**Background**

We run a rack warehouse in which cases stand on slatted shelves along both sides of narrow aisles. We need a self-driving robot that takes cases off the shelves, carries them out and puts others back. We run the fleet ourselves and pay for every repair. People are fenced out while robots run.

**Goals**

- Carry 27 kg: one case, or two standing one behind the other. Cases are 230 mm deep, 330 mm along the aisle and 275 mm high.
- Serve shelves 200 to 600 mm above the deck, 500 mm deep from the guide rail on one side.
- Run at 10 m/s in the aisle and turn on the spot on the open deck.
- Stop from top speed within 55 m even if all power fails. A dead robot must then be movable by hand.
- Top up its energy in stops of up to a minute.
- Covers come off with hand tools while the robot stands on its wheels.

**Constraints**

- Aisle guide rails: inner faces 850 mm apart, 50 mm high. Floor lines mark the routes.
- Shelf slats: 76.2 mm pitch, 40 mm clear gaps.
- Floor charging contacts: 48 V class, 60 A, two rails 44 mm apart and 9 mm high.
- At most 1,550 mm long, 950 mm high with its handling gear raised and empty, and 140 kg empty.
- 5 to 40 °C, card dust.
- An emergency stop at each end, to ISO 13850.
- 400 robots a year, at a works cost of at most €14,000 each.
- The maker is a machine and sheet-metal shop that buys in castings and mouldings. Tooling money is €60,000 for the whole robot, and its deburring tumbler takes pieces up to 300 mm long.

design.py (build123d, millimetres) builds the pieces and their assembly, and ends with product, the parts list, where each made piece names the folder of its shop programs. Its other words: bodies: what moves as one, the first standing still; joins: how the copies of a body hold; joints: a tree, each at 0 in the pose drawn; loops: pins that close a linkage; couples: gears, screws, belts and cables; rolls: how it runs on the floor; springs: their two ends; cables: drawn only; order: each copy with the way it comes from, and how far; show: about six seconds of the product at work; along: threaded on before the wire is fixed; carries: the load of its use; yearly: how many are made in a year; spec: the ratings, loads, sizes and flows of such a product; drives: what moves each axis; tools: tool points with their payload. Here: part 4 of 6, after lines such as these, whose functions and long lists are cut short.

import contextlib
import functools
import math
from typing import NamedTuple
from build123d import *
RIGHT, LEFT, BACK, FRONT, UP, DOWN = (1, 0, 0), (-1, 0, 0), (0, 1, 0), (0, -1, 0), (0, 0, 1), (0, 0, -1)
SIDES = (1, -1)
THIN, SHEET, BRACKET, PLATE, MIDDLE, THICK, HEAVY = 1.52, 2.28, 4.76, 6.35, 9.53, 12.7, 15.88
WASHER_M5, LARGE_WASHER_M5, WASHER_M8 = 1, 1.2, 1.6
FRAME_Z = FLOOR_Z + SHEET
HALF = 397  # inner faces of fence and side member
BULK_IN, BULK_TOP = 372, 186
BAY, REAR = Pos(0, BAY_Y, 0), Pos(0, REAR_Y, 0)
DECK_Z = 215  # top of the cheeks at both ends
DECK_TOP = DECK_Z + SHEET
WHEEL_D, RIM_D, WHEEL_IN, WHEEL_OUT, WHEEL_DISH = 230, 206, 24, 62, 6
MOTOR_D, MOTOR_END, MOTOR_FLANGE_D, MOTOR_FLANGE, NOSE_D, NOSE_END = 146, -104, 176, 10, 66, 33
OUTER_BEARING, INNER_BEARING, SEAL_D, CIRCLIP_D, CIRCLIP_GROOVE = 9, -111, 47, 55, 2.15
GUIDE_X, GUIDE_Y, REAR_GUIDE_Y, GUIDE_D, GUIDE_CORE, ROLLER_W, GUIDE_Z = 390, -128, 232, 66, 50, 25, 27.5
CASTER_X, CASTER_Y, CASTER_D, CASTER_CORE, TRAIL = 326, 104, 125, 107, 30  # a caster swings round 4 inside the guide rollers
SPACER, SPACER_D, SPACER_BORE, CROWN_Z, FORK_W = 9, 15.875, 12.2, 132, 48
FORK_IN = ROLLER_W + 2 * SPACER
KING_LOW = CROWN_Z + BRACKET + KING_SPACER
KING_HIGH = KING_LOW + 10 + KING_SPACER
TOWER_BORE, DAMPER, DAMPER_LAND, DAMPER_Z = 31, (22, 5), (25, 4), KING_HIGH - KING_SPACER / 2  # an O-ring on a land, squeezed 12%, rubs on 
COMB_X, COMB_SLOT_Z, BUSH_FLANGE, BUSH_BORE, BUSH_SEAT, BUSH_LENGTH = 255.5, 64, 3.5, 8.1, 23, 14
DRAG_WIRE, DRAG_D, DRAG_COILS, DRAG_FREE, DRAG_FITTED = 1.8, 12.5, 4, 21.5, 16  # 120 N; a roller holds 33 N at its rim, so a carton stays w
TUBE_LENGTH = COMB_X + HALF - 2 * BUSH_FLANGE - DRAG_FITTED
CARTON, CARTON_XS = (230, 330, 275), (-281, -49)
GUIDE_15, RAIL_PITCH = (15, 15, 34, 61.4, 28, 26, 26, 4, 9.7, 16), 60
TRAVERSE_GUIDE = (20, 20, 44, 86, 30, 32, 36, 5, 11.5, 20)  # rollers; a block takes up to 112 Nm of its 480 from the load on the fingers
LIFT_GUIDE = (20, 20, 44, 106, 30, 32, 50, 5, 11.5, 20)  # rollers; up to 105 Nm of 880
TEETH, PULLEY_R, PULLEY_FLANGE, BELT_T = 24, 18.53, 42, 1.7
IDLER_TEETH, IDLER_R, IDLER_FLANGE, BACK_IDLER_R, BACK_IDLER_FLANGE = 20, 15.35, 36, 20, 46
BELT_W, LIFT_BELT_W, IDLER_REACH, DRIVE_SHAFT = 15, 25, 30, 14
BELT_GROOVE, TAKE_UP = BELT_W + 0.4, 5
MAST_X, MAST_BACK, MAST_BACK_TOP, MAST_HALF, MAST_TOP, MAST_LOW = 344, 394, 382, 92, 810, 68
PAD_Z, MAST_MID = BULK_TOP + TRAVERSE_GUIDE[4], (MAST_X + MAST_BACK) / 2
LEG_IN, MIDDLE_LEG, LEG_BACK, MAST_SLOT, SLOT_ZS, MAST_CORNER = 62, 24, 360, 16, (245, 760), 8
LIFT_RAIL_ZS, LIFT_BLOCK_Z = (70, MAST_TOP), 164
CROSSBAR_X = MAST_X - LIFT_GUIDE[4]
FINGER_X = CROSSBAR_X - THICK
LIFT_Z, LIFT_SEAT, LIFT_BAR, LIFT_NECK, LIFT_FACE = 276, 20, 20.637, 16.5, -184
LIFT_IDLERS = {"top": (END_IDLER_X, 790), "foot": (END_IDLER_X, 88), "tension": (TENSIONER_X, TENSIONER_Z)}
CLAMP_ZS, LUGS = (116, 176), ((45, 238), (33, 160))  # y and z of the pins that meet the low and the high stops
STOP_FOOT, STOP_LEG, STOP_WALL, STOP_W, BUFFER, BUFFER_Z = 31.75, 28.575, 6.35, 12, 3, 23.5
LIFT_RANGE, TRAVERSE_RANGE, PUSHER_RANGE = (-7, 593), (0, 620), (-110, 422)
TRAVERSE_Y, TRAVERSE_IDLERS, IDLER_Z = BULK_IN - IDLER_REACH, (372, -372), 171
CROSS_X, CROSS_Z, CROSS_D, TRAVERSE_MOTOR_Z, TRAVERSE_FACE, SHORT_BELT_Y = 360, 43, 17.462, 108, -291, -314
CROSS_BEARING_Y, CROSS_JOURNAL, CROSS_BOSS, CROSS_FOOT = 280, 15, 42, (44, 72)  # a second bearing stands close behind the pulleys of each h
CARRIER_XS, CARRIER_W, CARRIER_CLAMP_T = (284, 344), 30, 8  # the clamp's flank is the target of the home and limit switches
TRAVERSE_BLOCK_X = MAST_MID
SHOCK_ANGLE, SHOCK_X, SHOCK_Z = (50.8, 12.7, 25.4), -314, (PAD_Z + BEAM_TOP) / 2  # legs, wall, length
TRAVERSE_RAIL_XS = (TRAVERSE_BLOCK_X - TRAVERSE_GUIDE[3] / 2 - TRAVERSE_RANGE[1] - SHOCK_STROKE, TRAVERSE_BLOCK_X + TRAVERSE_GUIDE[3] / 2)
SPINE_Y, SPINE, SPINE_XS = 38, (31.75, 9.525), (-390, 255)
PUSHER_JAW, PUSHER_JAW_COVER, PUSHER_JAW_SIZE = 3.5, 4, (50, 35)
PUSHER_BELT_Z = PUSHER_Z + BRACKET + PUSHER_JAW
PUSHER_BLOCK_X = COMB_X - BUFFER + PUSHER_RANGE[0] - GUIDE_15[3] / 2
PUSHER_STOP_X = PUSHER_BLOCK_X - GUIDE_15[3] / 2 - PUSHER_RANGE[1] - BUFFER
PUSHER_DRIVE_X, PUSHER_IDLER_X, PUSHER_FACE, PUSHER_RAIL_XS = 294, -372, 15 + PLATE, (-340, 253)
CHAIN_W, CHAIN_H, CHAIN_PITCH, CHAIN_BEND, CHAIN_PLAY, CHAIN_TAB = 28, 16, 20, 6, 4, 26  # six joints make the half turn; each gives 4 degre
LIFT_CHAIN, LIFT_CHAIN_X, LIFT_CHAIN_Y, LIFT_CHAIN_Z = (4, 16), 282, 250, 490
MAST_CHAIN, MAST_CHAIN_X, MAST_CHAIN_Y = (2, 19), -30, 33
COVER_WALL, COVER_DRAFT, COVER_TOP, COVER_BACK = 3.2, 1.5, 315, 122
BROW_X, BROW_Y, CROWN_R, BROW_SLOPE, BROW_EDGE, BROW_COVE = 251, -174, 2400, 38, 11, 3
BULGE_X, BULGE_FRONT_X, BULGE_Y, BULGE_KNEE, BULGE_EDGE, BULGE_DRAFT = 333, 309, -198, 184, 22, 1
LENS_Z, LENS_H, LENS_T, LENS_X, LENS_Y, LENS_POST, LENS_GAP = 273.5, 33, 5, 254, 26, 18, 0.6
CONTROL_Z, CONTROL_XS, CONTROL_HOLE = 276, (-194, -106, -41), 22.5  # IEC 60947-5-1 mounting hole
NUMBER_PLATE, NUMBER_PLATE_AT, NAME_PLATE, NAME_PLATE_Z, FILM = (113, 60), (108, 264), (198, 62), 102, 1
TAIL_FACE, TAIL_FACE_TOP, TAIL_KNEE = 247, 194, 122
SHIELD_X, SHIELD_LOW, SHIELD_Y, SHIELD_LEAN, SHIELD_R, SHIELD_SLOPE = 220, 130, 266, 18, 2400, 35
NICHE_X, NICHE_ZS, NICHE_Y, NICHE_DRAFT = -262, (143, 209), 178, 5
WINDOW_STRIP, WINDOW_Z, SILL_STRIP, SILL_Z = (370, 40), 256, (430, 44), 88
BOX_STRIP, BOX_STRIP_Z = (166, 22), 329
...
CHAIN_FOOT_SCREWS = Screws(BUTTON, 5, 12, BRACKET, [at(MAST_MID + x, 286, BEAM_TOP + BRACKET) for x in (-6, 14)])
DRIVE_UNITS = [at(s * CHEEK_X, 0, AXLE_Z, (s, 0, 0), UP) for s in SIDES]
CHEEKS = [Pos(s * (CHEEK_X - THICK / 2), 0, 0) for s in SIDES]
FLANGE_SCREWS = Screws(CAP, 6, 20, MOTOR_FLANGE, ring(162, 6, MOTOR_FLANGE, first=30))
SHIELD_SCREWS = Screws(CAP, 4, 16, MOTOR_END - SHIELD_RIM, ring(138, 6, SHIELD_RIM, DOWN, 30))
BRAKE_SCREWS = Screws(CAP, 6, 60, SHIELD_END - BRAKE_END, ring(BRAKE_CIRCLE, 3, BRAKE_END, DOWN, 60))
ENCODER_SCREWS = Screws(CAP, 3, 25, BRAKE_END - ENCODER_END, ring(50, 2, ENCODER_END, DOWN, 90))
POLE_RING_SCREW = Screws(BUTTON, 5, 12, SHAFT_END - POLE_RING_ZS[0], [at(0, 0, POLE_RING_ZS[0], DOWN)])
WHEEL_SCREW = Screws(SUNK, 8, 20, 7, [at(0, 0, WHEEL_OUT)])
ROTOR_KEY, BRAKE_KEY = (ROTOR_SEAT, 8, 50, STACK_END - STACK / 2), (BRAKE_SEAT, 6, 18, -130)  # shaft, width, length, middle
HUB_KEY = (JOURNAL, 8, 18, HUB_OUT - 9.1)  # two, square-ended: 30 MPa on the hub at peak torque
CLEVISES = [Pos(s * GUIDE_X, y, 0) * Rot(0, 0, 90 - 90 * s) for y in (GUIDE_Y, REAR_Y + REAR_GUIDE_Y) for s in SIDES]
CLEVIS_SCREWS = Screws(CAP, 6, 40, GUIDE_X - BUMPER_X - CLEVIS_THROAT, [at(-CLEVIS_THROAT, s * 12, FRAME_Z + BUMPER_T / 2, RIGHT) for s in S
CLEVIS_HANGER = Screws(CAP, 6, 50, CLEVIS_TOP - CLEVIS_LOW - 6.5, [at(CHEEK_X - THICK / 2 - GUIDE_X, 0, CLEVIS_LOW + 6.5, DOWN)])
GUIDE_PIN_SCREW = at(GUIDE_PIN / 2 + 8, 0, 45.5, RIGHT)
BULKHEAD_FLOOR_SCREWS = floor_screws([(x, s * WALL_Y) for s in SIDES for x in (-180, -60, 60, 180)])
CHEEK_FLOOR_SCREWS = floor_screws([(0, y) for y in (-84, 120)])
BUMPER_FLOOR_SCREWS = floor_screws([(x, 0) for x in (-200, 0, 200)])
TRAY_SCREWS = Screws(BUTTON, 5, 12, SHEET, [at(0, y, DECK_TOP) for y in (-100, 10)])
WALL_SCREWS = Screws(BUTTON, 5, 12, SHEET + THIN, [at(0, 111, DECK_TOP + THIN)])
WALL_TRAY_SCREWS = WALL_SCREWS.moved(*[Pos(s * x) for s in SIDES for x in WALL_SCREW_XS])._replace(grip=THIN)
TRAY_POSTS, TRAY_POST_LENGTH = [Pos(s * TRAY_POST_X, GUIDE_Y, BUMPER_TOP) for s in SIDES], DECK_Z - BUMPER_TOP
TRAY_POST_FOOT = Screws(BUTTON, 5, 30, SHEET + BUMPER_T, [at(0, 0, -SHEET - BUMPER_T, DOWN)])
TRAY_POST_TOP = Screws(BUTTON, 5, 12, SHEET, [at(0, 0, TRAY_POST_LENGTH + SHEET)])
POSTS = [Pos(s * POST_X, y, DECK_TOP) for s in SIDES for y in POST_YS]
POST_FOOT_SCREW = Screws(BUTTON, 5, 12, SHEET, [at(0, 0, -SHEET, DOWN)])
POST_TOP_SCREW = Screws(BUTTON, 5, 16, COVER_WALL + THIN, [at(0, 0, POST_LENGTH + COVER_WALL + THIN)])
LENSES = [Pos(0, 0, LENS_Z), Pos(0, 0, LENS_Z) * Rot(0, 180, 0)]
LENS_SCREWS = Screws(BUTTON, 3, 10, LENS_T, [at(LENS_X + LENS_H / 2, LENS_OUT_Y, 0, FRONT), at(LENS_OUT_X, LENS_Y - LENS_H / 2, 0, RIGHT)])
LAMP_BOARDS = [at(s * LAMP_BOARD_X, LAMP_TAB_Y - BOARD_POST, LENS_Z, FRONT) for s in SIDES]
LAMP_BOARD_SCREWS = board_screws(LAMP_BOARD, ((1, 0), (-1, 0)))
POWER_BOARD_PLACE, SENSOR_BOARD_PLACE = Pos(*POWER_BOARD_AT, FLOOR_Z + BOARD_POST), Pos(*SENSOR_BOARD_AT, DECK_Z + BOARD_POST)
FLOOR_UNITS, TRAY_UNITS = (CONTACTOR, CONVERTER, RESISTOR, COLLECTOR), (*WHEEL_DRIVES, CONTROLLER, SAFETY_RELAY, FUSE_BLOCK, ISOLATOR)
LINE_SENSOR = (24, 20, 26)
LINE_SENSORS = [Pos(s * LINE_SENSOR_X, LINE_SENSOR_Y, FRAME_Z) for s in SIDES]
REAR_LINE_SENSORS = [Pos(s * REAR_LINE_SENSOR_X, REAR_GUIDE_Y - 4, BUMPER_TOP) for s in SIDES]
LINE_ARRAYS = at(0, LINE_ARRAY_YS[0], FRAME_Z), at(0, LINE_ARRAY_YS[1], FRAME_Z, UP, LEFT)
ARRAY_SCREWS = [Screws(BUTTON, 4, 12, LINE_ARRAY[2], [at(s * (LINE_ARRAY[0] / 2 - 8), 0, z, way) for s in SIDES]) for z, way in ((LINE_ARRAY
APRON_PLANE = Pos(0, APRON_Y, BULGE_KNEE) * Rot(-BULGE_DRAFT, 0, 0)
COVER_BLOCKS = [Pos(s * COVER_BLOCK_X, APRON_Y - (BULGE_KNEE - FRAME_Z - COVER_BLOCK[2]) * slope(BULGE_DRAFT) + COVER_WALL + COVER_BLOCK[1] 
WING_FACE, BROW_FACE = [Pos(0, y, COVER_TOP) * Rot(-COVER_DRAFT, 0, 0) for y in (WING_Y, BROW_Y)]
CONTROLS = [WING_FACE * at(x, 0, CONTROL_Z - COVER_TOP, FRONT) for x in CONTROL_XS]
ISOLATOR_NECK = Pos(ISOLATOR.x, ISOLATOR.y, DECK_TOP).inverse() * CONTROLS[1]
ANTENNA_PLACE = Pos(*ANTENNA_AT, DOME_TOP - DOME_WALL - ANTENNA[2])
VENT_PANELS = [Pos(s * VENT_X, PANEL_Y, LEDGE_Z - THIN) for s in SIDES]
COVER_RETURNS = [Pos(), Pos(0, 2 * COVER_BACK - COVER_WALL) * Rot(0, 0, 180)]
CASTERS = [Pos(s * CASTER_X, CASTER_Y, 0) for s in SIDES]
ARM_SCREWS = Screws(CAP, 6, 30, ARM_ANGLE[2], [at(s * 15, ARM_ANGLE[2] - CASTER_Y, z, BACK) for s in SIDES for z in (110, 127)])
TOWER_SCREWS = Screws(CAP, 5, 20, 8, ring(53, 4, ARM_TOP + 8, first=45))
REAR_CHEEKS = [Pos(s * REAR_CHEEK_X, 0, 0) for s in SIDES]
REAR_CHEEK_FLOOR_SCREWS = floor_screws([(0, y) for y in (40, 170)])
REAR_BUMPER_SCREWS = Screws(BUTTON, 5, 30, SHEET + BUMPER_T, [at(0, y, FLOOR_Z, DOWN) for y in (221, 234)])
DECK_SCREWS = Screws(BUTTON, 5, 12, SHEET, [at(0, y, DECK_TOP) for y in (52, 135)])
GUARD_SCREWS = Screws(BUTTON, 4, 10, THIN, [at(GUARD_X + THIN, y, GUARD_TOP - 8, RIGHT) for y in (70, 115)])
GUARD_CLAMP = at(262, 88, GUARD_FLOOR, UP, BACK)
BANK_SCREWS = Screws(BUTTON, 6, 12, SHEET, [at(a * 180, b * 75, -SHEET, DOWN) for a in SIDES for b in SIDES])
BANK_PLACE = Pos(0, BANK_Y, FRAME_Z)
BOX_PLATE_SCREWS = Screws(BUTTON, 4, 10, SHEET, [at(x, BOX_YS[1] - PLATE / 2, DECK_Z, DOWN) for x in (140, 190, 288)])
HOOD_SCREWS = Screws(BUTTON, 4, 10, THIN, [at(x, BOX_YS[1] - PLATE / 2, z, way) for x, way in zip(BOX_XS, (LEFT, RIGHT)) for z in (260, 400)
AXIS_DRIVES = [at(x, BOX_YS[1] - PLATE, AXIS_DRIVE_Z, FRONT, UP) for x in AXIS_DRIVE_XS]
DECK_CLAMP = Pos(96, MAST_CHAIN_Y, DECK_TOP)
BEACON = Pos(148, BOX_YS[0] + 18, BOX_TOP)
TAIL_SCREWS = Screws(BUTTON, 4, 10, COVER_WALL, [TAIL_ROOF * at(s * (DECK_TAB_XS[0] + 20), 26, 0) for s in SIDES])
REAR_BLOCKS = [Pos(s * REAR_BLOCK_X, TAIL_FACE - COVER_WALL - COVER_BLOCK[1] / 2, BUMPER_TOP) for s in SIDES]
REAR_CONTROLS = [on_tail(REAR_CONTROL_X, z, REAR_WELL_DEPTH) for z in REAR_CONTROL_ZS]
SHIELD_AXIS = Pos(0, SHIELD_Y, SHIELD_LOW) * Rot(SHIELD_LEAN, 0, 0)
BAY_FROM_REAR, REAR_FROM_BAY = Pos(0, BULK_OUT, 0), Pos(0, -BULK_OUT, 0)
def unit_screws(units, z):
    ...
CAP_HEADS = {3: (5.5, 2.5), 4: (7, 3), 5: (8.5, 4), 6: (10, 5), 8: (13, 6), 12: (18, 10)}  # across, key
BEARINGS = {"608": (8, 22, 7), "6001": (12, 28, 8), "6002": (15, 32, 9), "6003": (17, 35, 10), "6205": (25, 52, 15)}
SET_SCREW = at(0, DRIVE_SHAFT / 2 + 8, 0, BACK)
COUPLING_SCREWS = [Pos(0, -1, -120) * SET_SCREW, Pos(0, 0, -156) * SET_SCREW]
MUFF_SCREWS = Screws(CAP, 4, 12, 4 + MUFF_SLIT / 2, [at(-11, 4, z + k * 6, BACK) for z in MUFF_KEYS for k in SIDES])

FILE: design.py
def make_belt(wheels, width):
    """Wheels are (x, z, radius), counter-clockwise; a negative radius runs on the belt's back."""
    def side(grow):
        circles = [(Vector(x, z), r + grow - BELT_T * (r < 0)) for x, z, r in wheels]
        spans = []
        for (a, ra), (b, rb) in zip(circles, circles[1:] + circles[:1]):
            way, k = (b - a).normalized(), (ra - rb) / (b - a).length
            out = way * k + Vector(way.Y, -way.X) * math.sqrt(1 - k * k)
            spans.append((a + out * ra, b + out * rb))
        with BuildLine() as line:
            for (start, end), (after, _) in zip(spans, spans[1:] + spans[:1]):
                Line(start, end)
                TangentArc(end, after, tangent=end - start)
        return line.wire()

    section = Plane.XZ * Face(side(BELT_T), [side(0)])
    with BuildPart() as part:
        extrude(section, amount=width / 2, both=True)
    return part.part


TRAVERSE_BELT = [(CROSS_X, CROSS_Z, PULLEY_R), *[(x, IDLER_Z, IDLER_R) for x in TRAVERSE_IDLERS]]
SHORT_BELT = [(CROSS_X, CROSS_Z, PULLEY_R), (CROSS_X, TRAVERSE_MOTOR_Z, PULLEY_R)]
PUSHER_BELT = [(PUSHER_DRIVE_X, PUSHER_BELT_Z - PULLEY_R, PULLEY_R), (PUSHER_IDLER_X, PUSHER_BELT_Z - IDLER_R, IDLER_R)]
LIFT_BELT = [(*LIFT_IDLERS["top"], IDLER_R), (*LIFT_IDLERS["foot"], IDLER_R), (*LIFT_IDLERS["tension"], -BACK_IDLER_R), (MAST_MID, LIFT_Z, PULLEY_R)]


def make_traverse_clamp():
    half = (CARRIER_XS[1] - CARRIER_XS[0]) / 2
    with BuildPart() as part:
        block((-half, half), (-CARRIER_W / 2, CARRIER_W / 2), (-CARRIER_CLAMP_T, 0))
        tap(CARRIER_CLAMP_SCREWS, through=CARRIER_CLAMP_T)
    return part.part


def make_pusher_clamp():
    with BuildPart() as part:
        Box(*PUSHER_JAW_SIZE, PUSHER_JAW, align=(Align.CENTER, Align.CENTER, Align.MIN))
        clear(PUSHER_CLAMP_SCREWS, start=PUSHER_JAW_COVER)
    return part.part


def make_pusher_clamp_cover():
    x, y = [size / 2 for size in PUSHER_JAW_SIZE]
    with BuildPart() as part:
        block((-x, x), (-y, y), (PUSHER_JAW, PUSHER_JAW + PUSHER_JAW_COVER))
        block((-x, x), (-BELT_GROOVE / 2, BELT_GROOVE / 2), (PUSHER_JAW, PUSHER_JAW + BELT_T), Mode.SUBTRACT)
        clear(PUSHER_CLAMP_SCREWS)
        with Locations(*PUSHER_CLAMP_SCREWS.places):
            Cone(2, 4.48, 2.48, align=(Align.CENTER, Align.CENTER, Align.MAX), mode=Mode.SUBTRACT)  # ISO 10642 M4 seat
    return part.part


def make_lift_clamp():
    with BuildPart() as part:
        block((CROSSBAR_X, CROSSBAR_X + PLATE), (-MIDDLE_LEG, MIDDLE_LEG), CLAMP_ZS)
        block((CROSSBAR_X, CROSSBAR_X + BELT_T), (-LIFT_BELT_W / 2 - 0.2, LIFT_BELT_W / 2 + 0.2), CLAMP_ZS, Mode.SUBTRACT)
        tap(LIFT_CLAMP_SCREWS, through=PLATE)
    return part.part


def rail_section(guide, play=0):
    w, h = guide[0] / 2 + play, guide[1] + play
    return outline(Plane.YZ, mirrored([(w, 0), (w, 0.3 * h), (w - 2, 0.42 * h), (w - 2, 0.58 * h), (w, 0.7 * h), (w, h - 1.5), (w - 1.5, h)]))


def make_rail(guide, ends):
    screws = rail_screws(guide, ends)
    with BuildPart() as part:
        extrude(Pos(ends[0]) * rail_section(guide), amount=ends[1] - ends[0], dir=RIGHT)
        clear(screws)
        rod(CAP_HEADS[screws.size][0] + 0.8, 0, guide[1], screws.places, Mode.SUBTRACT)
    return part.part


def make_block(guide):
    width, length, height = guide[2:5]
    with BuildPart() as part:
        block((7 - length / 2, length / 2 - 7), (-width / 2, width / 2), (4.5, height))
        block((-length / 2, length / 2), (0.5 - width / 2, width / 2 - 0.5), (4.5, height - 0.5))
        extrude(rail_section(guide, 0.05), amount=length, both=True, mode=Mode.SUBTRACT)
        tap(block_screws(guide, 1.2 * guide[7] + 0.5))
    return part.part


# A chain link has eyes in its outer cheeks at the origin and pins on its inner cheeks one pitch on.
CHEEK_T = 1.5
OUTER_CHEEK, INNER_CHEEK = (CHAIN_W / 2 - CHEEK_T, CHAIN_W / 2), (CHAIN_W / 2 - 2 * CHEEK_T - 0.1, CHAIN_W / 2 - CHEEK_T - 0.1)


def chain_cheeks(x, reach, eyes):
    across = OUTER_CHEEK if eyes else INNER_CHEEK
    for s in SIDES:
        zs = [s * z for z in across]
        rod(CHAIN_H, *zs, [Pos(x)])
        block((x, x + reach), (1.5 - CHAIN_H / 2, CHAIN_H / 2 - 1.5), zs)
        rod(5 + 0.2 * eyes, s * across[0], s * CHAIN_W / 2, [Pos(x)], Mode.SUBTRACT if eyes else Mode.ADD)


def chain_frame(xs):
    block(xs, (-CHAIN_H / 2, CHAIN_H / 2), (-CHAIN_W / 2, CHAIN_W / 2))
    block(xs, (2 - CHAIN_H / 2, CHAIN_H / 2 - 2), (-INNER_CHEEK[0], INNER_CHEEK[0]), Mode.SUBTRACT)


def make_chain_link():
    middle = CHAIN_PITCH / 2
    with BuildPart() as part:
        chain_cheeks(0, middle, True)
        chain_cheeks(CHAIN_PITCH, -middle, False)
        chain_frame((middle - 1.5, middle + 1.5))
        for s in SIDES:
            block((middle - 4, middle + 4), (s * (CHAIN_H / 2 - 2), s * CHAIN_H / 2), (-INNER_CHEEK[0] + 0.1, INNER_CHEEK[0] - 0.1))
    return part.part


def make_chain_end(eyes):
    with BuildPart() as part:
        chain_cheeks(0, 10, eyes)
        chain_frame((8.5, 11.5))
        block((8.5, CHAIN_TAB), (-CHAIN_H / 2, EAR_T - CHAIN_H / 2), (-CHAIN_W / 2, CHAIN_W / 2))
        clear(CHAIN_END_SCREWS)
    return part.part



def eared_case(size):
    block((-size[0] / 2 - EAR_W, size[0] / 2 + EAR_W), (-size[1] / 2, size[1] / 2), (0, EAR_T))
    extrude(windows(Plane.XY, [(0, 0)], *size[:2], 3), amount=size[2])
    clear(ear_screws(size))


def make_unit(unit):
    with BuildPart() as part:
        eared_case(unit.size)
        for x, y, *wide in unit.sockets:
            h = wide[0] / 2 if wide else 6
            extrude(outline(Plane.XY.offset(unit.size[2]), [(x - 7, y - h), (x + 7, y - h), (x + 7, y + h, 3), (x - 7, y + h)]), amount=SOCKET)
    return part.part


def make_cable_clamp(size, way):
    with BuildPart() as part:
        eared_case(size)
        cut(windows(Plane.YZ.offset(-size[0] / 2), [(0, way[2])], *way[:2], 2), size[0])
    return part.part


def make_cable_clip(r):
    loop = [at(CLIP_REACH, 0, r, BACK)]
    with BuildPart() as part:
        block((-5, CLIP_REACH), (-5, 5), (0, EAR_T))
        rod(2 * r, -5, 5, loop)
        rod(2 * r - 3, -5, 5, loop, Mode.SUBTRACT)
        clear(CLIP_SCREW)
    return part.part


def make_line_sensor():
    with BuildPart() as part:
        eared_case(LINE_SENSOR)
        rod(10, LINE_SENSOR[2], LINE_SENSOR[2] + SOCKET)
        rod(12, 0, 1, mode=Mode.SUBTRACT)
    return part.part


def make_line_array():
    with BuildPart() as part:
        extrude(windows(Plane.XY, [(0, 0)], *LINE_ARRAY[:2], 5), amount=LINE_ARRAY[2])
        cut(windows(Plane.XY, [(0, 0)], *ARRAY_WINDOW, 5), 1)
        clear(ARRAY_SCREWS[0])
    return part.part


def make_collector():
    (width, length), drop = SHOE, FRAME_Z - SHOE_Z
    shoe = mirrored([(length / 2, 0), (length / 2, -SHEET), (length / 2 - (drop - SHEET) / slope(SHOE_RAMP), -drop, 8)])
    with BuildPart() as part:
        add(make_unit(COLLECTOR))
        for x, _ in COLLECTOR.sockets:
            extrude(outline(Plane.YZ.offset(x), shoe), amount=width / 2, both=True)
    return part.part


def make_axis_drive():
    with BuildPart() as part:
        eared_case(AXIS_DRIVE)
        with Locations(*[(0, k * AXIS_PLUG_PITCH, AXIS_PLUG_OUT) for k in (-1, 0, 1)]):
            Box(AXIS_DRIVE[0] + 2 * AXIS_PLUG, 13, 12)
    return part.part


def make_capacitor_bank():
    with BuildPart() as part:
        extrude(windows(Plane.XY, [(0, 0)], *BANK[:2], 10), amount=BANK[2])
        rod(BANK_POST[0], BANK[2], BANK[2] + BANK_POST[1], [Pos(x, y - BANK_Y) for x, y in BANK_TERMINALS])
        rod(12, BANK[2], BANK[2] + SOCKET, [Pos(BANK_SOCKET[0], BANK_SOCKET[1] - BANK_Y)])
        tap(BANK_SCREWS)
    return part.part


def make_terminal_boot():
    d, high = BANK_POST
    with BuildPart() as part:  # stretched over the post and its lug
        turned([(d + 4, 0), (d + 4, high + 8), (12, high + 18)], [(d - 0.6, 0), (d - 0.6, high + 7), (8.4, high + 17), (8.4, high + 18)])
    return part.part


def make_sensor(size, screws):
    with BuildPart() as part:
        extrude(windows(Plane.XY, [(0, 0)], *size[:2], 2), amount=size[2])
        clear(screws)
        rod(6, 0, size[2], screws.places, Mode.SUBTRACT)
    return part.part


def make_load_sensor():
    with BuildPart() as part:
        add(make_sensor((EYE[0], EYE[2], EYE[1]), EYE_SCREWS))
        rod(12, EYE[1] - 1, EYE[1], mode=Mode.SUBTRACT)  # lens
    return part.part


def make_beacon():
    with BuildPart() as part:
        turned([(12, -9), (12, 0), (26, 0), (26, 4), (22, 4), (22, 10, 4)])
    return part.part


def make_antenna():
    with BuildPart() as part:
        extrude(windows(Plane.XY, [(0, 0)], *ANTENNA[:2], 3), amount=ANTENNA[2])
    return part.part


BARREL, BARREL_END, BLOCK_END, COLLAR_T = 22, -20, -50, 2  # IEC 60947-5-1, M22 x 1.5


def make_stop_collar():
    with BuildPart() as part:
        turned([(52, 0), (60, 1), (60, 14, 2)], [(CONTROL_HOLE, 0), (CONTROL_HOLE, COLLAR_T), (48, COLLAR_T), (53, 14)])
    return part.part


def make_stop_button():
    with BuildPart() as part:
        turned([(BARREL, BARREL_END), (BARREL, COLLAR_T), (29, COLLAR_T), (29, 14), (38, 16), (38, 24, 3)], [(0, BARREL_END), (0, 23), (10, 24)])
    return part.part


def make_reset_button():
    with BuildPart() as part:
        turned([(BARREL, BARREL_END), (BARREL, 0), (46, 0), (46, 9, 2), (34, 9), (34, 12, 1)])
    return part.part


def make_isolator_block():
    """Stands on the tray; its neck reaches forward to the knob, which is fitted through the cover."""
    with BuildPart() as part:
        eared_case(ISOLATOR.size)
        rod(BARREL + 10, -40, -COVER_WALL - 3, [ISOLATOR_NECK])
        rod(BARREL, BARREL_END - 1, 0, [ISOLATOR_NECK], Mode.SUBTRACT)
        rod(STUD[0], 0, STUD[1], [at(x, ISOLATOR.size[1] / 2, z - DECK_TOP, BACK) for x, z in ISOLATOR_STUDS])
    return part.part


def make_isolator():
    with BuildPart() as part:
        turned([(BARREL, BARREL_END), (BARREL, 0), (58, 0), (58, 8, 2)])
        with BuildSketch(Plane.XY.offset(8)):
            with Locations((0, 22)):
                Circle(36)
            with Locations((0, -22)):
                Circle(36, mode=Mode.INTERSECT)
            Circle(26.5, mode=Mode.INTERSECT)
        extrude(amount=14)
        fillet(part.edges().group_by(Axis.Z)[-1], 2)
    return part.part


def make_service_port():
    with BuildPart() as part:
        turned([(BARREL, BARREL_END), (BARREL, 0), (44, 0), (44, 6, 1), (38, 6), (38, 18, 2)], [(0, BARREL_END), (0, 17), (14, 17), (14, 18)])
        rod(2.4, 8, 18, ring(39, 18, 0), Mode.SUBTRACT)
    return part.part


def make_contact_block():
    with BuildPart() as part:
        extrude(windows(Plane.XY.offset(BLOCK_END), [(0, 0)], 32, 38, 3), amount=BARREL_END + 8 - BLOCK_END)
        rod(BARREL, BARREL_END, 0, mode=Mode.SUBTRACT)
    return part.part


def make_carton():
    with BuildPart() as part:
        Box(*CARTON, align=(Align.CENTER, Align.CENTER, Align.MIN))
        fillet(part.edges(), 3)
        block((4 - CARTON[0] / 2, CARTON[0] / 2 - 4), (4 - CARTON[1] / 2, CARTON[1] / 2 - 4), (4, CARTON[2] - 4), Mode.SUBTRACT)
        block((-1, 1), (4 - CARTON[1] / 2, CARTON[1] / 2 - 4), (CARTON[2] - 4, CARTON[2]), Mode.SUBTRACT)
    return part.part


# ---------------------------------------------------------------- putting it together

PLACES, BODIES, JOINS, JOINTS, SPRINGS, ORDER = {}, {"frame": []}, [], [], [], []
SCREW_KINDS, LOCKED = {}, [(BUTTON, 4, 8), (BUTTON, 5, 10), (BUTTON, 5, 12), (CAP, 5, 22), (SUNK, 4, 12), (SUNK, 8, 20)]  # these have a short grip, or turn with a shaft
SET, KING_NUT, SHOCK_LOCK = "Set screw, thread lock", "Thin nut M16, thread lock", "Thin nut M14"
BENCH = [{"frame": Pos(), "body": "frame", "steps": ORDER}]  # where the work stands, what it moves with, and the steps so far
FLIP = Rot(180, 0, 0)


def point(place):
    return [round(v, 4) for v in place.position]


def heading(place, way=UP):
    return [round(v, 5) + 0 for v in (place * Pos(*way)).position - place.position]


@contextlib.contextmanager
def on(frame=Pos(), body=None):
    """Work in a frame of its own, on a body."""
    BENCH.append({**BENCH[-1], "frame": BENCH[-1]["frame"] * frame, "body": body or BENCH[-1]["body"]})
    yield
    BENCH.pop()


@contextlib.contextmanager
def group(name, way, travel):
    """Build aside, then bring the whole from way."""
    steps = []
    BENCH.append({**BENCH[-1], "steps": steps})
    yield
    BENCH.pop()
    name = f"{name} {1 + sum(step.get('group', '').rpartition(' ')[0] == name for step in ORDER)}"
    ORDER.append({"group": name, "steps": steps})
    BENCH[-1]["steps"].append({"put": ["@" + name], "from": heading(BENCH[-1]["frame"], way), "travel": travel})


def new(name, place=Pos(), body=None):
    PLACES.setdefault(name, []).append(BENCH[-1]["frame"] * place)
    copy = f"{name}-{len(PLACES[name])}"
    BODIES.setdefault(body or BENCH[-1]["body"], []).append(copy)
    return copy


def step(copies, place, way, travel):
    BENCH[-1]["steps"].append({"put": list(copies), "from": heading(BENCH[-1]["frame"] * place, way), "travel": travel})


def past(*moves):
    """The last step's pieces reach their line by further moves, listed from the line outward."""
    last = BENCH[-1]["steps"][-1]
    last["path"] = [[v * last["travel"] for v in last.pop("from")], *map(list, moves)]
    del last["travel"]


def put(name, places=Pos(), way=UP, travel=50, body=None, **join):
    """Adds copies that come from way, in their own axes; press=, glue= and the like name what they are joined to."""
    copies, ways = [], {}
    for place in places if isinstance(places, list) else [places]:
        copies.append(new(name, place, body))
        ways.setdefault(tuple(heading(place, way)), (place, []))[1].append(copies[-1])
        JOINS.extend([copies[-1], other, kind] for kind, other in join.items())
    for place, together in ways.values():
        step(together, place, way, travel)
    return copies if isinstance(places, list) else copies[0]


def lay(name, place=Pos(), how="threaded", body=None):
    copy = new(name, place, body)
    BENCH[-1]["steps"].append({"put": [copy], "in_place": how})
    return copy

def unit(fixed, moving, body, place=Pos(), way=UP, travel=50, **join):
    """The two parts of a bought unit, of which the second moves with body."""
    copies = new(fixed, place), new(moving, place, body)
    JOINS.extend([copies[0], other, kind] for kind, other in join.items())
    step(copies, place, way, travel)
    return copies


def screw(*groups):
    for screws in groups:
        name = f"{ {CAP: 'Cap', BUTTON: 'Button', SUNK: 'Countersunk'}[screws.standard]} screw M{screws.size}x{screws.length}" + ", thread lock" * (screws[:3] in LOCKED)
        SCREW_KINDS[name] = screws[:3]
        put(name, screws.places, travel=screws.length + 2)


def washers(name, t, screws):
    put(name, [place * Pos(0, 0, -t) for place in screws.places], travel=10)
    screw(screws)


def clinch(sheet, *groups, t=SHEET):
    for screws in groups:
        put(f"Clinch nut M{screws.size}", [place * Pos(0, 0, -screws.grip - t) * FLIP for place in screws.places], travel=3, press=sheet)


def standoff(sheet, screws, length):
    put(f"Standoff M3x{length}", standoffs(screws, length), DOWN, length + 2, press=sheet)


def bearing(name, place, travel, inner=None, outer=None, shaft=None, seat=None):
    """A bearing that stands on z = 0 of place and comes from above it; inner and outer are the bodies of its rings."""
    rings = new(f"Bearing {name} inner ring", place, inner), new(f"Bearing {name} outer ring", place, outer)
    JOINS.extend([a, b, "press"] for a, b in zip(rings, (shaft, seat)) if b)  # a k6 journal or a K7 seat is drawn size for size
    step(rings, place, UP, travel)
    return rings


def key(shaft, d, width, length, z):
    return put(f"Key {width}x{length}", key_place(d, width, z), travel=10, press=shaft)  # tight in its P9 seat, drawn size for size


def pulley(place, way, travel, body=None, name="Pulley"):
    copy = put(name, place, way, travel, body)
    put(SET, place * SET_SCREW, travel=14, body=body)
    return copy


def buffer(holder, place):
    """A rubber stop on the face z = 0 of place."""
    return put("Buffer", place * FLIP, DOWN, 6, glue=holder)


def stop_angle(place, way):
    with on(place):
        angle = put("Stop angle", travel=30)
        screw(STOP_SCREWS)
        return buffer(angle, at(STOP_WALL * (way == RIGHT), 0, BUFFER_Z, way))


def hinge(name, place=Pos(), on_body="frame", **more):
    place = BENCH[-1]["frame"] * place
    JOINTS.append({"name": name, "type": "hinge", "on": on_body, "moves": name, "at": point(place), "axis": heading(place), **more})
    return name


def slide(name, place, axis, limits, on_body="frame", **more):
    JOINTS.append({"name": name, "type": "slide", "on": on_body, "moves": name, "at": point(BENCH[-1]["frame"] * place), "axis": list(axis), "range": list(limits), **more})


def along_y(place):
    return at(*place.position, BACK)


def guide(name, sizes, ends, place, block_at, body):
    with on(place):
        put(f"{name} rail", travel=25)
        screw(rail_screws(sizes, ends))
        return put(f"{name} block", Pos(block_at), RIGHT, ends[1] - block_at + sizes[3], body)


def stud_idler(name, foot):
    hinge(name, along_y(foot * Pos(0, 0, IDLER_REACH)))
    return unit("Idler stud", "Idler wheel", name, foot, travel=10)[1]


def roller(kind, body, way, travel):
    """A tyred core on two bearings, about the origin."""
    h = ROLLER_W / 2
    with group(f"{kind.lower()} roller", way, travel):
        core = put(f"{kind} core", body=body)
        put(f"{kind} tyre", travel=30, body=body, overmould=core)
        bearing("6001", Pos(0, 0, h - 8), 12, outer=body, seat=core)
        put("Bearing spacer", Pos(0, 0, -SPACER / 2), DOWN, 20)
        bearing("6001", FLIP * Pos(0, 0, h - 8), 12, outer=body, seat=core)


def guide_roller(k):
    with on(CLEVISES[k]):
        put("Guide clevis", way=RIGHT, travel=120)
        screw(CLEVIS_SCREWS, *[CLEVIS_HANGER] * (k < 2))
        with on(Pos(0, 0, GUIDE_Z)):
            roller("Guide", hinge(f"guide roller {k + 1}"), RIGHT, 60)
            put("Shim 12x17x1", [Pos(0, 0, ROLLER_W / 2), Pos(0, 0, -ROLLER_W / 2 - 1)], RIGHT, 45)
        put("Guide pin", travel=48)
        put(SET, GUIDE_PIN_SCREW, travel=16)


def drive_unit(side, place):
    with on(place):
        wheel = hinge(f"{side} wheel", Pos(0, 0, (WHEEL_IN + WHEEL_OUT) / 2))
        with group("drive unit", UP, 230):
            housing = put("Motor housing")
            bearing("6205", Pos(0, 0, OUTER_BEARING + 15) * FLIP, 135, inner=wheel, seat=housing)
            put("Circlip", Pos(0, 0, OUTER_BEARING - 2), DOWN, 120)
            with on(body=wheel), group("wheel shaft", DOWN, 170):
                shaft = put("Wheel shaft")
                key(shaft, *ROTOR_KEY)
                hub = put("Rotor hub", way=DOWN, travel=176, press=shaft)
            JOINS.append([f"Bearing 6205 inner ring-{len(PLACES['Bearing 6205 inner ring'])}", shaft, "press"])
            JOINS.append([unit("Stator", "Rotor", wheel, way=DOWN, travel=185, glue=housing)[1], hub, "glue"])
            bearing("6205", Pos(0, 0, INNER_BEARING + 15) * FLIP, 90, inner=wheel, shaft=shaft)
            put("End shield", way=DOWN, travel=90)
            screw(SHIELD_SCREWS)
            with on(body=wheel):
                key(shaft, *BRAKE_KEY)
                put("Seal sleeve", travel=35)
            put("Lip seal", Pos(0, 0, NOSE_END - 7), travel=32, press=housing)
            unit("Brake", "Brake disc", wheel, way=DOWN, travel=70)
            screw(BRAKE_SCREWS)
            with on(body=wheel):
                put("Encoder ring", way=DOWN, travel=10)
                screw(POLE_RING_SCREW)
            put("Encoder", way=DOWN, travel=20)
            screw(ENCODER_SCREWS)
        screw(FLANGE_SCREWS)
        with on(body=wheel):
            put("Square-ended key 8x18", [Rot(0, 0, turn) * key_place(*HUB_KEY[:2], HUB_KEY[3]) for turn in (0, 180)], travel=10)  # wheel and hub cap shut them in
            with group("wheel", UP, 40):
                put("Drive tyre", travel=45, overmould=put("Wheel"))
            put("Hub cap", travel=10)
            screw(WHEEL_SCREW)


def caster(side, place):
    with on(place):
        swivel = hinge(f"{side} caster", Pos(0, 0, KING_LOW))
        joint = JOINTS[-1]
        with group("caster tower", UP, 30):
            tower = put("Caster tower")
            damper = put("O-ring", Pos(0, 0, DAMPER_Z), travel=35, press=tower)
            bearing("6003", Pos(0, 0, KING_LOW + 10) * FLIP, 45, inner=swivel, seat=tower)
            joint["holds_by"] = [damper, put("Kingpin spacer", Pos(0, 0, KING_LOW + 10), travel=55, body=swivel)]
            bearing("6003", Pos(0, 0, KING_HIGH), 12, inner=swivel, seat=tower)
        screw(TOWER_SCREWS)
        with on(body=swivel):
            with group("caster fork", DOWN, 160):
                crown = put("Fork crown")
                put("Fork leg", [Pos(s * (FORK_IN + BRACKET) / 2) for s in SIDES], DOWN, 10, weld=crown)
                put("Kingpin", way=DOWN, travel=130, press=crown)
                with on(at(0, -TRAIL, CASTER_D / 2, RIGHT, UP)):
                    roller("Caster", hinge(f"{side} caster wheel", on_body=swivel), LEFT, 90)
                    put("Bearing spacer", [Pos(0, 0, ROLLER_W / 2), Pos(0, 0, -FORK_IN / 2)], LEFT, 75)
                    screw(Screws(CAP, 12, 70, 0, [Pos(0, 0, FORK_IN / 2 + BRACKET)]))
                    put("Lock nut M12", FLIP * Pos(0, 0, FORK_IN / 2 + BRACKET), travel=20)
                put("Kingpin spacer", Pos(0, 0, CROWN_Z + BRACKET), travel=120)
            put("Shim 17x22x2", Pos(0, 0, KING_HIGH + 10), travel=16)
            put(KING_NUT, Pos(0, 0, KING_HIGH + 12), travel=14)


def gearmotor(name, place, body, travel):
    return unit(f"{name} gearmotor", f"{name} output shaft", body, place, DOWN, travel)


def control(name, place, collar=None):
    with on(place):
        if collar:
            put(collar, travel=5)
        put(name, travel=25)
        put("Ring nut", Pos(0, 0, -COVER_WALL) * FLIP, travel=20)
        put(f"{name} block", way=DOWN, travel=12)


def units(names, cases, z, way=UP):
    for name, case in zip(names, cases):
        put(name, Pos(case.x, case.y, z), way, 80)
    screw(unit_screws(cases, z))


def chain_bend(joint, bent_from):
    """How far a chain's joint is bent, when the half turn begins at another."""
    return 180 / CHAIN_BEND * (bent_from <= joint < bent_from + CHAIN_BEND)


CHAIN_LINKS = {}


def chain(name, runs, fixed_body, moving_body):
    """Links from the fixed end round the bend, each on a hinge of its own."""
    # the chain is bought in one length and laid in whole, not link by link
    lay("Chain fixed end", chain_end(runs, False), "opened", fixed_body)
    place, before = chain_end(runs, False) * Rot(0, 180, 0), fixed_body
    for k in range(sum(runs) + CHAIN_BEND - 1):
        bend = chain_bend(k, runs[0])
        place = place * Rot(0, 0, bend)
        before = hinge(f"{name} {k + 1}", place, before)
        JOINTS[-1].update(range=[-bend - CHAIN_PLAY * (k > 0), 180 / CHAIN_BEND - bend], limp=True)
        lay("Chain link", place, "opened", before)
        CHAIN_LINKS.setdefault(name, []).append((before, BENCH[-1]["frame"] * place))
        place = place * Pos(CHAIN_PITCH)
    lay("Chain moving end", chain_end(runs, True), "opened", moving_body)
    for moving, body in enumerate((fixed_body, moving_body)):
        with on(body=body):
            screw(chain_screws(runs, moving))
    last = BENCH[-1]["frame"] * place
    return {"between": [before, moving_body], "at": point(last), "axis": heading(last)}


front, rear = (lambda p: p.Y < 0), (lambda p: p.Y > 0)
open_side, closed_side = (lambda p: p.X < 0), (lambda p: p.X > 0)

# Frame and bay
front_wall = put("Front bulkhead", BAY)
put("Window liner", BAY * WINDOW_LINERS[1], travel=20)
for k, name in enumerate(("Pin 6x24", "Diamond pin 6x24")):
    put(name, [BAY * place * Pos(0, 0, -12) for place in CHEEK_DOWELS[k::2]], travel=15, press=front_wall)
put("Drive cheek", CHEEKS, FRONT)
with on(BAY):
    screw(CHEEK_SCREWS)
    with on(CROSS_SHAFT, "cross shaft"), group("cross shaft", UP, 20):
        hinge("cross shaft")
        muff = put("Rigid coupling")
        for s, name, seat, place in zip(SIDES, ("Rear cross shaft", "Front cross shaft"), MUFF_KEYS, CROSS_BLOCKS):
            with group("half shaft", (0, 0, s), 30):
                half, end = put(name), Rot(90 - 90 * s, 0, 0)
                key(half, DRIVE_SHAFT, 5, 20, seat)
                bearing("6002", end * Pos(0, 0, CROSS_BEARING_Y - BEARINGS["6002"][2] / 2), 110, outer="frame", shaft=half)
                put("Bearing block", CROSS_SHAFT.inverse() * place, (0, s, 0), 110, "frame")
                for y in [y for y, side in CROSS_PULLEYS if side == s]:
                    key(half, DRIVE_SHAFT, 5, 20, y + 4 * s)
                    pulley(Pos(0, 0, y) * end, UP, 80)
                bearing("6001", end * Pos(0, 0, BULK_IN), 10, outer="frame", shaft=half)
            JOINS.append([muff, half, "clamp"])
        screw(MUFF_SCREWS)
        lay("Short belt", CROSS_SHAFT.inverse() * Pos(0, SHORT_BELT_Y), body="frame")  # over the shaft's end, while that is free
    with group("comb", UP, 200):
        comb = put("Roller comb")
        with group("pusher drive", RIGHT, 20):
            put("Pusher motor plate")
            gearmotor("Pusher", PUSHER_MOTOR, hinge("pusher motor", along_y(PUSHER_MOTOR)), 40)
            screw(PUSHER_MOTOR_SCREWS)
            pulley(PUSHER_MOTOR * Pos(0, 0, PUSHER_FACE), UP, 35, "pusher motor")  # its hub points away from the plate
        screw(PUSHER_PLATE_SCREWS)
        buffer(comb, at(COMB_X, SPINE_Y, PUSHER_BUFFER_Z, LEFT))
    with group("rear wall", BACK, 30):
        put("Rear bulkhead")
        put("Window liner", WINDOW_LINERS[0], travel=20)
        with on(BAY_FROM_REAR):
            put("Rear cheek", REAR_CHEEKS, BACK)
            put("Caster bracket", CASTERS, BACK)
            screw(ARM_SCREWS.moved(*CASTERS))
            with group("harness guard", BACK, 170):
                clinch(put("Harness guard"), ear_screws(CABLE_CLAMP[0]).moved(GUARD_CLAMP), t=THIN)
                put("Cable clamp", GUARD_CLAMP)
                screw(ear_screws(CABLE_CLAMP[0]).moved(GUARD_CLAMP))
            screw(GUARD_SCREWS)
        screw(REAR_CHEEK_SCREWS)
        put("Home switch", HOME_SWITCHES[0], travel=10)
        put("Limit switch", LIMIT_SWITCHES, travel=10)
        put("Small cable clip", SWITCH_CLIPS, travel=10)
        screw(HOME_SCREWS.moved(HOME_SWITCHES[0], *LIMIT_SWITCHES), CLIP_SCREW.moved(*SWITCH_CLIPS))
        put("Slat sensor", SLAT_EYES[0], travel=10)
        screw(EYE_SCREWS.moved(SLAT_EYES[0]))
    screw(COMB_SCREWS)
    put("Slat sensor", SLAT_EYES[1], LEFT, 30)
    screw(EYE_SCREWS.moved(SLAT_EYES[1]))
    for k, foot in enumerate(IDLER_FEET):
        stud_idler(f"traverse idler {k + 1}", foot)
    washers("Washer M8", WASHER_M8, IDLER_SCREWS)
    for s, wall in zip(SIDES, ("Rear bulkhead-1", "Front bulkhead-1")):
        put("Pin 6x24", [END_DOWELS[a, s] * Pos(0, 0, -24) for a in SIDES], travel=20, press=wall)
    with group("closed side", RIGHT, 120):
        side_member = put("Side member")
        for s in SIDES:
            buffer(side_member, at(HALF, s * 150, 151, LEFT))
    screw(END_SCREWS.where(closed_side), CROSS_BLOCK_SCREWS.moved(*CROSS_BLOCKS))
    with group("traverse drive", BACK, 40):  # its pulley has no flanges, and slides into the short belt
        put("Traverse motor plate")
        gearmotor("Traverse", TRAVERSE_MOTOR, hinge("traverse motor", along_y(TRAVERSE_MOTOR)), 40)
        screw(TRAVERSE_MOTOR_SCREWS)
        pulley(TRAVERSE_MOTOR * Pos(0, 0, TRAVERSE_FACE - SHORT_BELT_Y) * FLIP, DOWN, 35, "traverse motor", "Motor pulley")
    past((-8, 0, 0), (0, 0, 150))
    washers("Large washer M5", LARGE_WASHER_M5, TRAVERSE_PLATE_SCREWS)
    with group("pan", DOWN, 200):
        pan = put("Bay pan")
        clinch(pan, PAN_SCREWS, ear_screws(HARNESS_CLAMP[0]).moved(*HARNESS_CLAMPS))
        standoff(pan, HOME_SCREWS.moved(HOME_SWITCHES[1]), HOME_POST)
        put("Home switch", HOME_SWITCHES[1], travel=10)
        screw(HOME_SCREWS.moved(HOME_SWITCHES[1]))
        put("Harness clamp", HARNESS_CLAMPS)
        screw(ear_screws(HARNESS_CLAMP[0]).moved(*HARNESS_CLAMPS))
        put("Spine")
        screw(SPINE_SCREWS)
        guide("Pusher", GUIDE_15, PUSHER_RAIL_XS, PUSHER_RAIL, PUSHER_BLOCK_X, "pusher")
        with group("pusher stop", UP, 40):
            buffer(put("Pusher stop"), at(PUSHER_STOP_X, SPINE_Y, PUSHER_BUFFER_Z, RIGHT))
            stud_idler("pusher idler", PUSHER_IDLER)
            washers("Washer M8", WASHER_M8, PUSHER_IDLER_SCREWS)
        screw(STOP_BLOCK_SCREWS)
        for name, mine in (("Front liner", front), ("Rear liner", rear)):
            with group("liner", UP, 40):
                clinch(put(name), LINER_SCREWS.where(mine), t=THIN)
                posts = [place for place in LINER_POSTS if mine(place.position)]
                put("Liner post", posts, DOWN, 10)
                screw(LINER_POST_TOP.moved(*posts))
        screw(LINER_SCREWS)
    screw(PAN_SCREWS.where(closed_side), COMB_FOOT_SCREWS, LINER_POST_FOOT.moved(*LINER_POSTS))
    with on(body="pusher"):
        slide("pusher", PUSHER_BLOCK, LEFT, PUSHER_RANGE, after={"lift": 120})
        put("Pusher", travel=150)
        screw(PUSHER_SCREWS)
        put("Pusher belt clamp", PUSHER_CLAMP, RIGHT, 60)
        lay("Pusher belt", body="frame")
        put("Pusher clamp cover", PUSHER_CLAMP, RIGHT, 60)
        screw(PUSHER_CLAMP_SCREWS.moved(PUSHER_CLAMP))
    for s in SIDES:
        lay("Traverse belt", Pos(0, s * TRAVERSE_Y))
    for rail, bracket in zip(TRAVERSE_RAILS, SHOCK_BRACKETS):
        guide("Traverse", TRAVERSE_GUIDE, TRAVERSE_RAIL_XS, rail, TRAVERSE_BLOCK_X, "traverse")  # the rear rail's screws stay loose until the mast has drawn it into line
        with on(bracket):
            put("Shock bracket", travel=30)
            screw(SHOCK_SCREWS)
            with on(SHOCK_SEAT):
                with group("shock absorber", UP, 60):
                    put("Shock absorber")
                    put(SHOCK_LOCK, travel=SHOCK_OUT + 2)
                put(SHOCK_LOCK, Pos(0, 0, -SHOCK_ANGLE[1]) * FLIP, travel=42)
    for k, place in enumerate(BED_ROLLERS):
        with on(place), group("bed roller", DOWN, 680):
            body, end = f"bed roller {k + 1}", BUSH_FLANGE + TUBE_LENGTH
            tube = put("Bed tube", Pos(0, 0, BUSH_FLANGE), body=body)
            bushes = put("Bed bush", [Pos(0, 0, BUSH_FLANGE), Pos(0, 0, end) * FLIP], DOWN, 16, body, press=tube)
            put("Bed axle", way=DOWN, travel=670)
            seats = [Pos(0, 0, end + BUSH_FLANGE + z) for z in (0, DRAG_FITTED)]
            spring = put("Drag spring", seats[0], travel=20)
            SPRINGS.append({"copy": spring, "from": [body, point(BAY * place * seats[0])], "to": ["frame", point(BAY * place * seats[1])]})
            hinge(body, Pos(0, 0, TUBE_LENGTH / 2), holds_by=[spring, bushes[1]])
    screw(BED_COMB_SCREWS)
    put("Fence", way=LEFT, travel=20)
    screw(END_SCREWS.where(open_side), PAN_SCREWS.where(open_side), BED_SCREWS)

# Drive end
with group("drive floor", DOWN, 210):
    drive_floor = put("Drive floor")
    clinch(drive_floor, unit_screws(FLOOR_UNITS, FRAME_Z), ear_screws(LINE_SENSOR).moved(*LINE_SENSORS), ARRAY_SCREWS[0].moved(LINE_ARRAYS[0]))
    standoff(drive_floor, board_screws(POWER_BOARD).moved(POWER_BOARD_PLACE), BOARD_POST)
    put("Front bumper", Pos(0, GUIDE_Y))
    put("Tray post", TRAY_POSTS)
    screw(BUMPER_FLOOR_SCREWS.moved(Pos(0, GUIDE_Y)), TRAY_POST_FOOT.moved(*TRAY_POSTS))
    put("Standoff M4x12", [place * Pos(0, 0, -SHEET) for place in COVER_BLOCKS], DOWN, 20, press=drive_floor)
    put("Line array", LINE_ARRAYS[0], travel=10)
    put("Line sensor", LINE_SENSORS)
    screw(ARRAY_SCREWS[0].moved(LINE_ARRAYS[0]), ear_screws(LINE_SENSOR).moved(*LINE_SENSORS))
    units(("Contactor", "Converter", "Brake resistor", "Charge collector"), FLOOR_UNITS, FRAME_Z)
    put("Power board", POWER_BOARD_PLACE)
    screw(board_screws(POWER_BOARD).moved(POWER_BOARD_PLACE))
screw(BULKHEAD_FLOOR_SCREWS.where(front).moved(BAY), CHEEK_FLOOR_SCREWS.moved(*CHEEKS))
for k, side in enumerate(("right", "left")):
    guide_roller(k)
    drive_unit(side, DRIVE_UNITS[k])

# Caster end
with on(REAR):
    put("Rear floor", way=DOWN, travel=20)
    screw(BULKHEAD_FLOOR_SCREWS.where(rear).moved(REAR_FROM_BAY), REAR_CHEEK_FLOOR_SCREWS.moved(*REAR_CHEEKS))
    bank = put("Capacitor bank", BANK_PLACE, BACK, 250)  # to be changed, it slides out under the deck once cover and bumper are off
    rear_bumper = put("Rear bumper", way=BACK, travel=60)
    screw(REAR_BUMPER_SCREWS.moved(*REAR_CHEEKS))
    put("Line array", LINE_ARRAYS[1], DOWN, 10)
    put("Pin 8x24", [place * Pos(0, 0, COVER_PIN - 24) for place in REAR_BLOCKS], travel=16, press=rear_bumper)
    put("Line sensor", REAR_LINE_SENSORS)
    screw(BANK_SCREWS.moved(BANK_PLACE), ARRAY_SCREWS[1].moved(LINE_ARRAYS[1]), ear_screws(LINE_SENSOR).moved(*REAR_LINE_SENSORS))
    for side, place in zip(("right", "left"), CASTERS):
        caster(side, place)
guide_roller(2)
guide_roller(3)

# Mast and arm
with on(BAY, "traverse"):
    slide("traverse", Pos(MAST_MID, 0, PAD_Z), LEFT, TRAVERSE_RANGE, after={"lift": 120, "pusher": PUSHER_RANGE[1]})  # in use it runs at any height at which the fingers clear the fence's slots and their load the fence; the pusher goes ahead of it
    slide("lift", Pos(MAST_X, 0, LIFT_BLOCK_Z), UP, LIFT_RANGE, "traverse")
    with group("mast", UP, 200):
        mast = put("Mast")
        for rail in LIFT_RAILS:
            guide("Lift", LIFT_GUIDE, LIFT_RAIL_ZS, rail, LIFT_BLOCK_Z, "lift")
        for k, place in enumerate(LIFT_STOPS):
            stop_angle(place, RIGHT if k < 2 else LEFT)
        for name, (x, z) in LIFT_IDLERS.items():
            with on(Pos(x, 0, z)):
                with group("lift idler", LEFT, 60):
                    with on(at(0, 0, 0, BACK)):
                        body, ends = hinge(f"{name} idler", on_body="traverse"), (Pos(), FLIP)
                        idler = put("Lift idler" if name == "tension" else "Toothed idler", body=body)
                        pin = put("Pin 8x48", Pos(0, 0, -24))
                        for end in ends:
                            bearing("608", end * Pos(0, 0, MAST_SLOT - 7.5), 18, outer=body, shaft=pin, seat=idler)
                        put("Shim 8x11x0.5", [end * Pos(0, 0, MAST_SLOT - 0.5) for end in ends], travel=10)
                    for ear, way in zip(TENSIONER_EARS if name == "tension" else IDLER_EARS, (BACK, FRONT)):
                        put("Tensioner ear" if name == "tension" else "Idler ear", ear, way, 10, press=pin)
                if name == "tension":
                    washers("Washer M5", WASHER_M5, TENSIONER_SCREWS.moved(*TENSIONER_EARS))
                else:
                    screw(EAR_SCREWS.moved(*IDLER_EARS))
        with on(LIFT_SHAFT, "lift shaft"):
            hinge("lift shaft", on_body="traverse")
            lift_pulley = put("Lift pulley", way=BACK)
            with group("lift shaft", DOWN, 200):
                lift_shaft = put("Lift shaft")
                put("Low key 6x25", key_place(*LIFT_KEY[:2], LIFT_KEY[3], LOW_KEYS), travel=10, press=lift_shaft)
            JOINS.append([lift_pulley, lift_shaft, "glue"])
        for place in LIFT_HOUSINGS:
            with on(place):
                housing = put("Lift bearing housing")
                screw(LIFT_HOUSING_SCREWS)
                bearing("6001", Pos(0, 0, LIFT_HOUSING_T - 8), 45, inner="lift shaft", shaft=lift_shaft, seat=housing)
        with on(LIFT_SHAFT, "lift shaft"):
            put("Large washer M5", Pos(0, 0, LIFT_JOURNAL), travel=5)
            screw(LIFT_END_SCREW)
            key(lift_shaft, 12, 4, 20, -122)
            put("Coupling", way=DOWN, travel=35)
            put(SET, COUPLING_SCREWS[0], travel=16)
        put("Pin 6x24", [place * Pos(0, 0, -12) for place in CARRIERS], DOWN, 15, press=mast)
        put("Belt carrier", CARRIERS, DOWN, 15)
        screw(CARRIER_SCREWS.moved(*CARRIERS))
        put("Chain post", way=BACK, travel=20)
        put("Cable clip", CLIPS, travel=15)
        screw(CHAIN_POST_SCREWS, CLIP_SCREW.moved(*CLIPS))
    screw(PAD_SCREWS)  # the mast is now run from end to end, and the rear rail is tightened screw by screw behind it
    for carrier, way in zip(CARRIERS, (FRONT, BACK)):
        put("Traverse belt clamp", carrier * CARRIER_CLAMP, way, 40)
        screw(CARRIER_CLAMP_SCREWS.moved(carrier * CARRIER_CLAMP))
    put("Lift motor bracket", LIFT_BRACKET, travel=90)
    screw(LIFT_BRACKET_SCREWS.moved(LIFT_BRACKET))
    gearmotor("Lift", LIFT_MOTOR, "lift shaft", 45)
    for s in SIDES:
        screw(LIFT_MOTOR_SCREWS.where(lambda p: (p.X - MAST_MID) * s > 0))
        past((40 * s, 0, 0))
    put(SET, LIFT_SHAFT * COUPLING_SCREWS[1], travel=16, body="lift shaft")
    put("Chain foot", travel=60)
    screw(CHAIN_FOOT_SCREWS)
    with on(body="lift"):
        with group("crossbar", LEFT, 60):
            crossbar = put("Crossbar")
            put("Pin 8x32", [at(FINGER_X, s * y, z, RIGHT) for y, z in LUGS for s in SIDES], travel=15, press=crossbar)
            put("Carton sensor", CARTON_EYES, travel=10)
            put("Load sensor", LOAD_EYE, travel=10)
            screw(EYE_SCREWS.moved(*CARTON_EYES, LOAD_EYE))
            put("Chain arm", way=LEFT, travel=70)
            screw(CHAIN_ARM_SCREWS)
        screw(CROSSBAR_SCREWS)
        lay("Lift belt", body="traverse")
        put("Lift belt clamp", way=RIGHT, travel=3)  # it comes down behind the belt's two ends, and is drawn onto them from the front
        past((0, 0, 160), (0, -130, 0))
        screw(LIFT_CLAMP_SCREWS)
        for place in FINGERS:
            with on(place), group("finger", UP, 170):
                put("Finger pad", travel=10, glue=put("Finger"))
        screw(FINGER_SCREWS.moved(*FINGERS))
    with on(LIFT_CHAIN_AT):
        LOOPS = [chain("lift chain", LIFT_CHAIN, "traverse", "lift")]

# Electrics
with on(REAR):
    with group("deck", UP, 220):
        deck = put("Rear deck")
        clinch(deck, TAIL_SCREWS, unit_screws([MAIN_FUSE, IO_BLOCK], DECK_TOP), chain_screws(MAST_CHAIN, False).moved(MAST_CHAIN_AT), ear_screws(CABLE_CLAMP[0]).moved(DECK_CLAMP))
        units(("Main fuse", "Sensor hub"), (MAIN_FUSE, IO_BLOCK), DECK_TOP, FRONT)
        put("Cable clamp", DECK_CLAMP)
        screw(ear_screws(CABLE_CLAMP[0]).moved(DECK_CLAMP))
        for x, y in DECK_HOLES:
            put("Grommet", Pos(x, y, DECK_Z), travel=8)
        put("Drive box plate", travel=20)
        screw(BOX_PLATE_SCREWS)
        put("Axis drive", AXIS_DRIVES, travel=10)
        screw(ear_screws(AXIS_DRIVE).moved(*AXIS_DRIVES))
        with group("hood", UP, 210):
            hood = put("Drive box hood")
            put("Beacon", BEACON, travel=12)
            put("Beacon nut", BEACON * Pos(0, 0, -THIN) * FLIP, travel=10)
        screw(HOOD_SCREWS)
    screw(DECK_SCREWS.moved(*REAR_CHEEKS))
    put("Box strip", at(sum(BOX_XS) / 2, BOX_YS[0], BOX_STRIP_Z, FRONT), travel=10, glue=hood)
    put("Terminal boot", [Pos(x, y, FRAME_Z + BANK[2]) for x, y in BANK_TERMINALS], travel=30, press=bank)
    with on(MAST_CHAIN_AT):
        LOOPS.append(chain("mast chain", MAST_CHAIN, "frame", "traverse"))
with group("tray", UP, 120):
    tray = put("Tray")
    clinch(tray, unit_screws(TRAY_UNITS, DECK_TOP), WALL_TRAY_SCREWS)
    standoff(tray, board_screws(SENSOR_BOARD).moved(SENSOR_BOARD_PLACE), BOARD_POST)
    standoff(tray, LAMP_BOARD_SCREWS.moved(*LAMP_BOARDS), BOARD_POST)
    standoff(tray, LENS_SCREWS.moved(*LENSES), LENS_POST)
    for x, y in TRAY_HOLES:
        put("Grommet", Pos(x, y, DECK_Z), travel=8)
    put("Small grommet", [place * Pos(0, 0, -BOARD_POST) for place in LAMP_BOARDS], travel=8)
    units(("Wheel drive", "Wheel drive", "Controller", "Safety relay", "Fuse block", "Isolator block"), TRAY_UNITS, DECK_TOP)
    put("Sensor board", SENSOR_BOARD_PLACE)
    put("Lamp board", LAMP_BOARDS, travel=20)
    screw(board_screws(SENSOR_BOARD).moved(SENSOR_BOARD_PLACE), LAMP_BOARD_SCREWS.moved(*LAMP_BOARDS))
    put("Cover post", POSTS)
    screw(POST_FOOT_SCREW.moved(*POSTS))
screw(TRAY_SCREWS.moved(*CHEEKS), TRAY_POST_TOP.moved(*TRAY_POSTS))
put("Back wall", travel=110)
screw(WALL_SCREWS.moved(*CHEEKS), WALL_TRAY_SCREWS)

# Covers
with group("drive cover", UP, 320):
    drive_cover = put("Drive cover")
    put("Cover block", COVER_BLOCKS, BACK, 20, glue=drive_cover)
    put("Cover return", COVER_RETURNS, DOWN, 150, glue=drive_cover)
    control("Stop button", CONTROLS[0], "Stop collar")
    control("Service port", CONTROLS[2])
    crown = BROW_FACE * Pos(0, CROWN_R, NUMBER_PLATE_AT[1] - COVER_TOP) * Rot(0, 0, math.degrees(NUMBER_PLATE_AT[0] / CROWN_R))
    put("Number plate", crown * at(0, -CROWN_R, 0, FRONT), glue=drive_cover)
    put("Name plate", APRON_PLANE * at(0, 0, NAME_PLATE_Z - BULGE_KNEE, FRONT), glue=drive_cover)
put("Isolator", CONTROLS[1], travel=25)
put("Lens", LENSES, (0.7071, -0.7071, 0), 30)
screw(LENS_SCREWS.moved(*LENSES))
with group("top panel", UP, 20):
    top_panel = put("Top panel")
    put("Antenna", ANTENNA_PLACE, DOWN, 20, glue=put("Radio dome", way=DOWN, travel=20, glue=top_panel))
    put("Vent panel", VENT_PANELS, DOWN, 10, glue=top_panel)
screw(POST_TOP_SCREW.moved(*POSTS))
with on(REAR):
    with group("rear cover", UP, COVER_PIN + 2):
        rear_cover = put("Rear cover")
        put("Cover block", REAR_BLOCKS, FRONT, 20, glue=rear_cover)
        control("Stop button", REAR_CONTROLS[0], "Stop collar")
        control("Reset button", REAR_CONTROLS[1])
        put("Window strip", SHIELD_AXIS * at(0, 0, WINDOW_Z - SHIELD_LOW, BACK, LEFT), glue=rear_cover)
        put("Sill strip", at(0, TAIL_FACE, SILL_Z, BACK, LEFT), glue=rear_cover)
        put("Rear number plate", at(NICHE_X - 60, NICHE_Y, sum(NICHE_ZS) / 2, BACK, LEFT), glue=rear_cover)
    past((0, 200, 0))
    screw(TAIL_SCREWS)
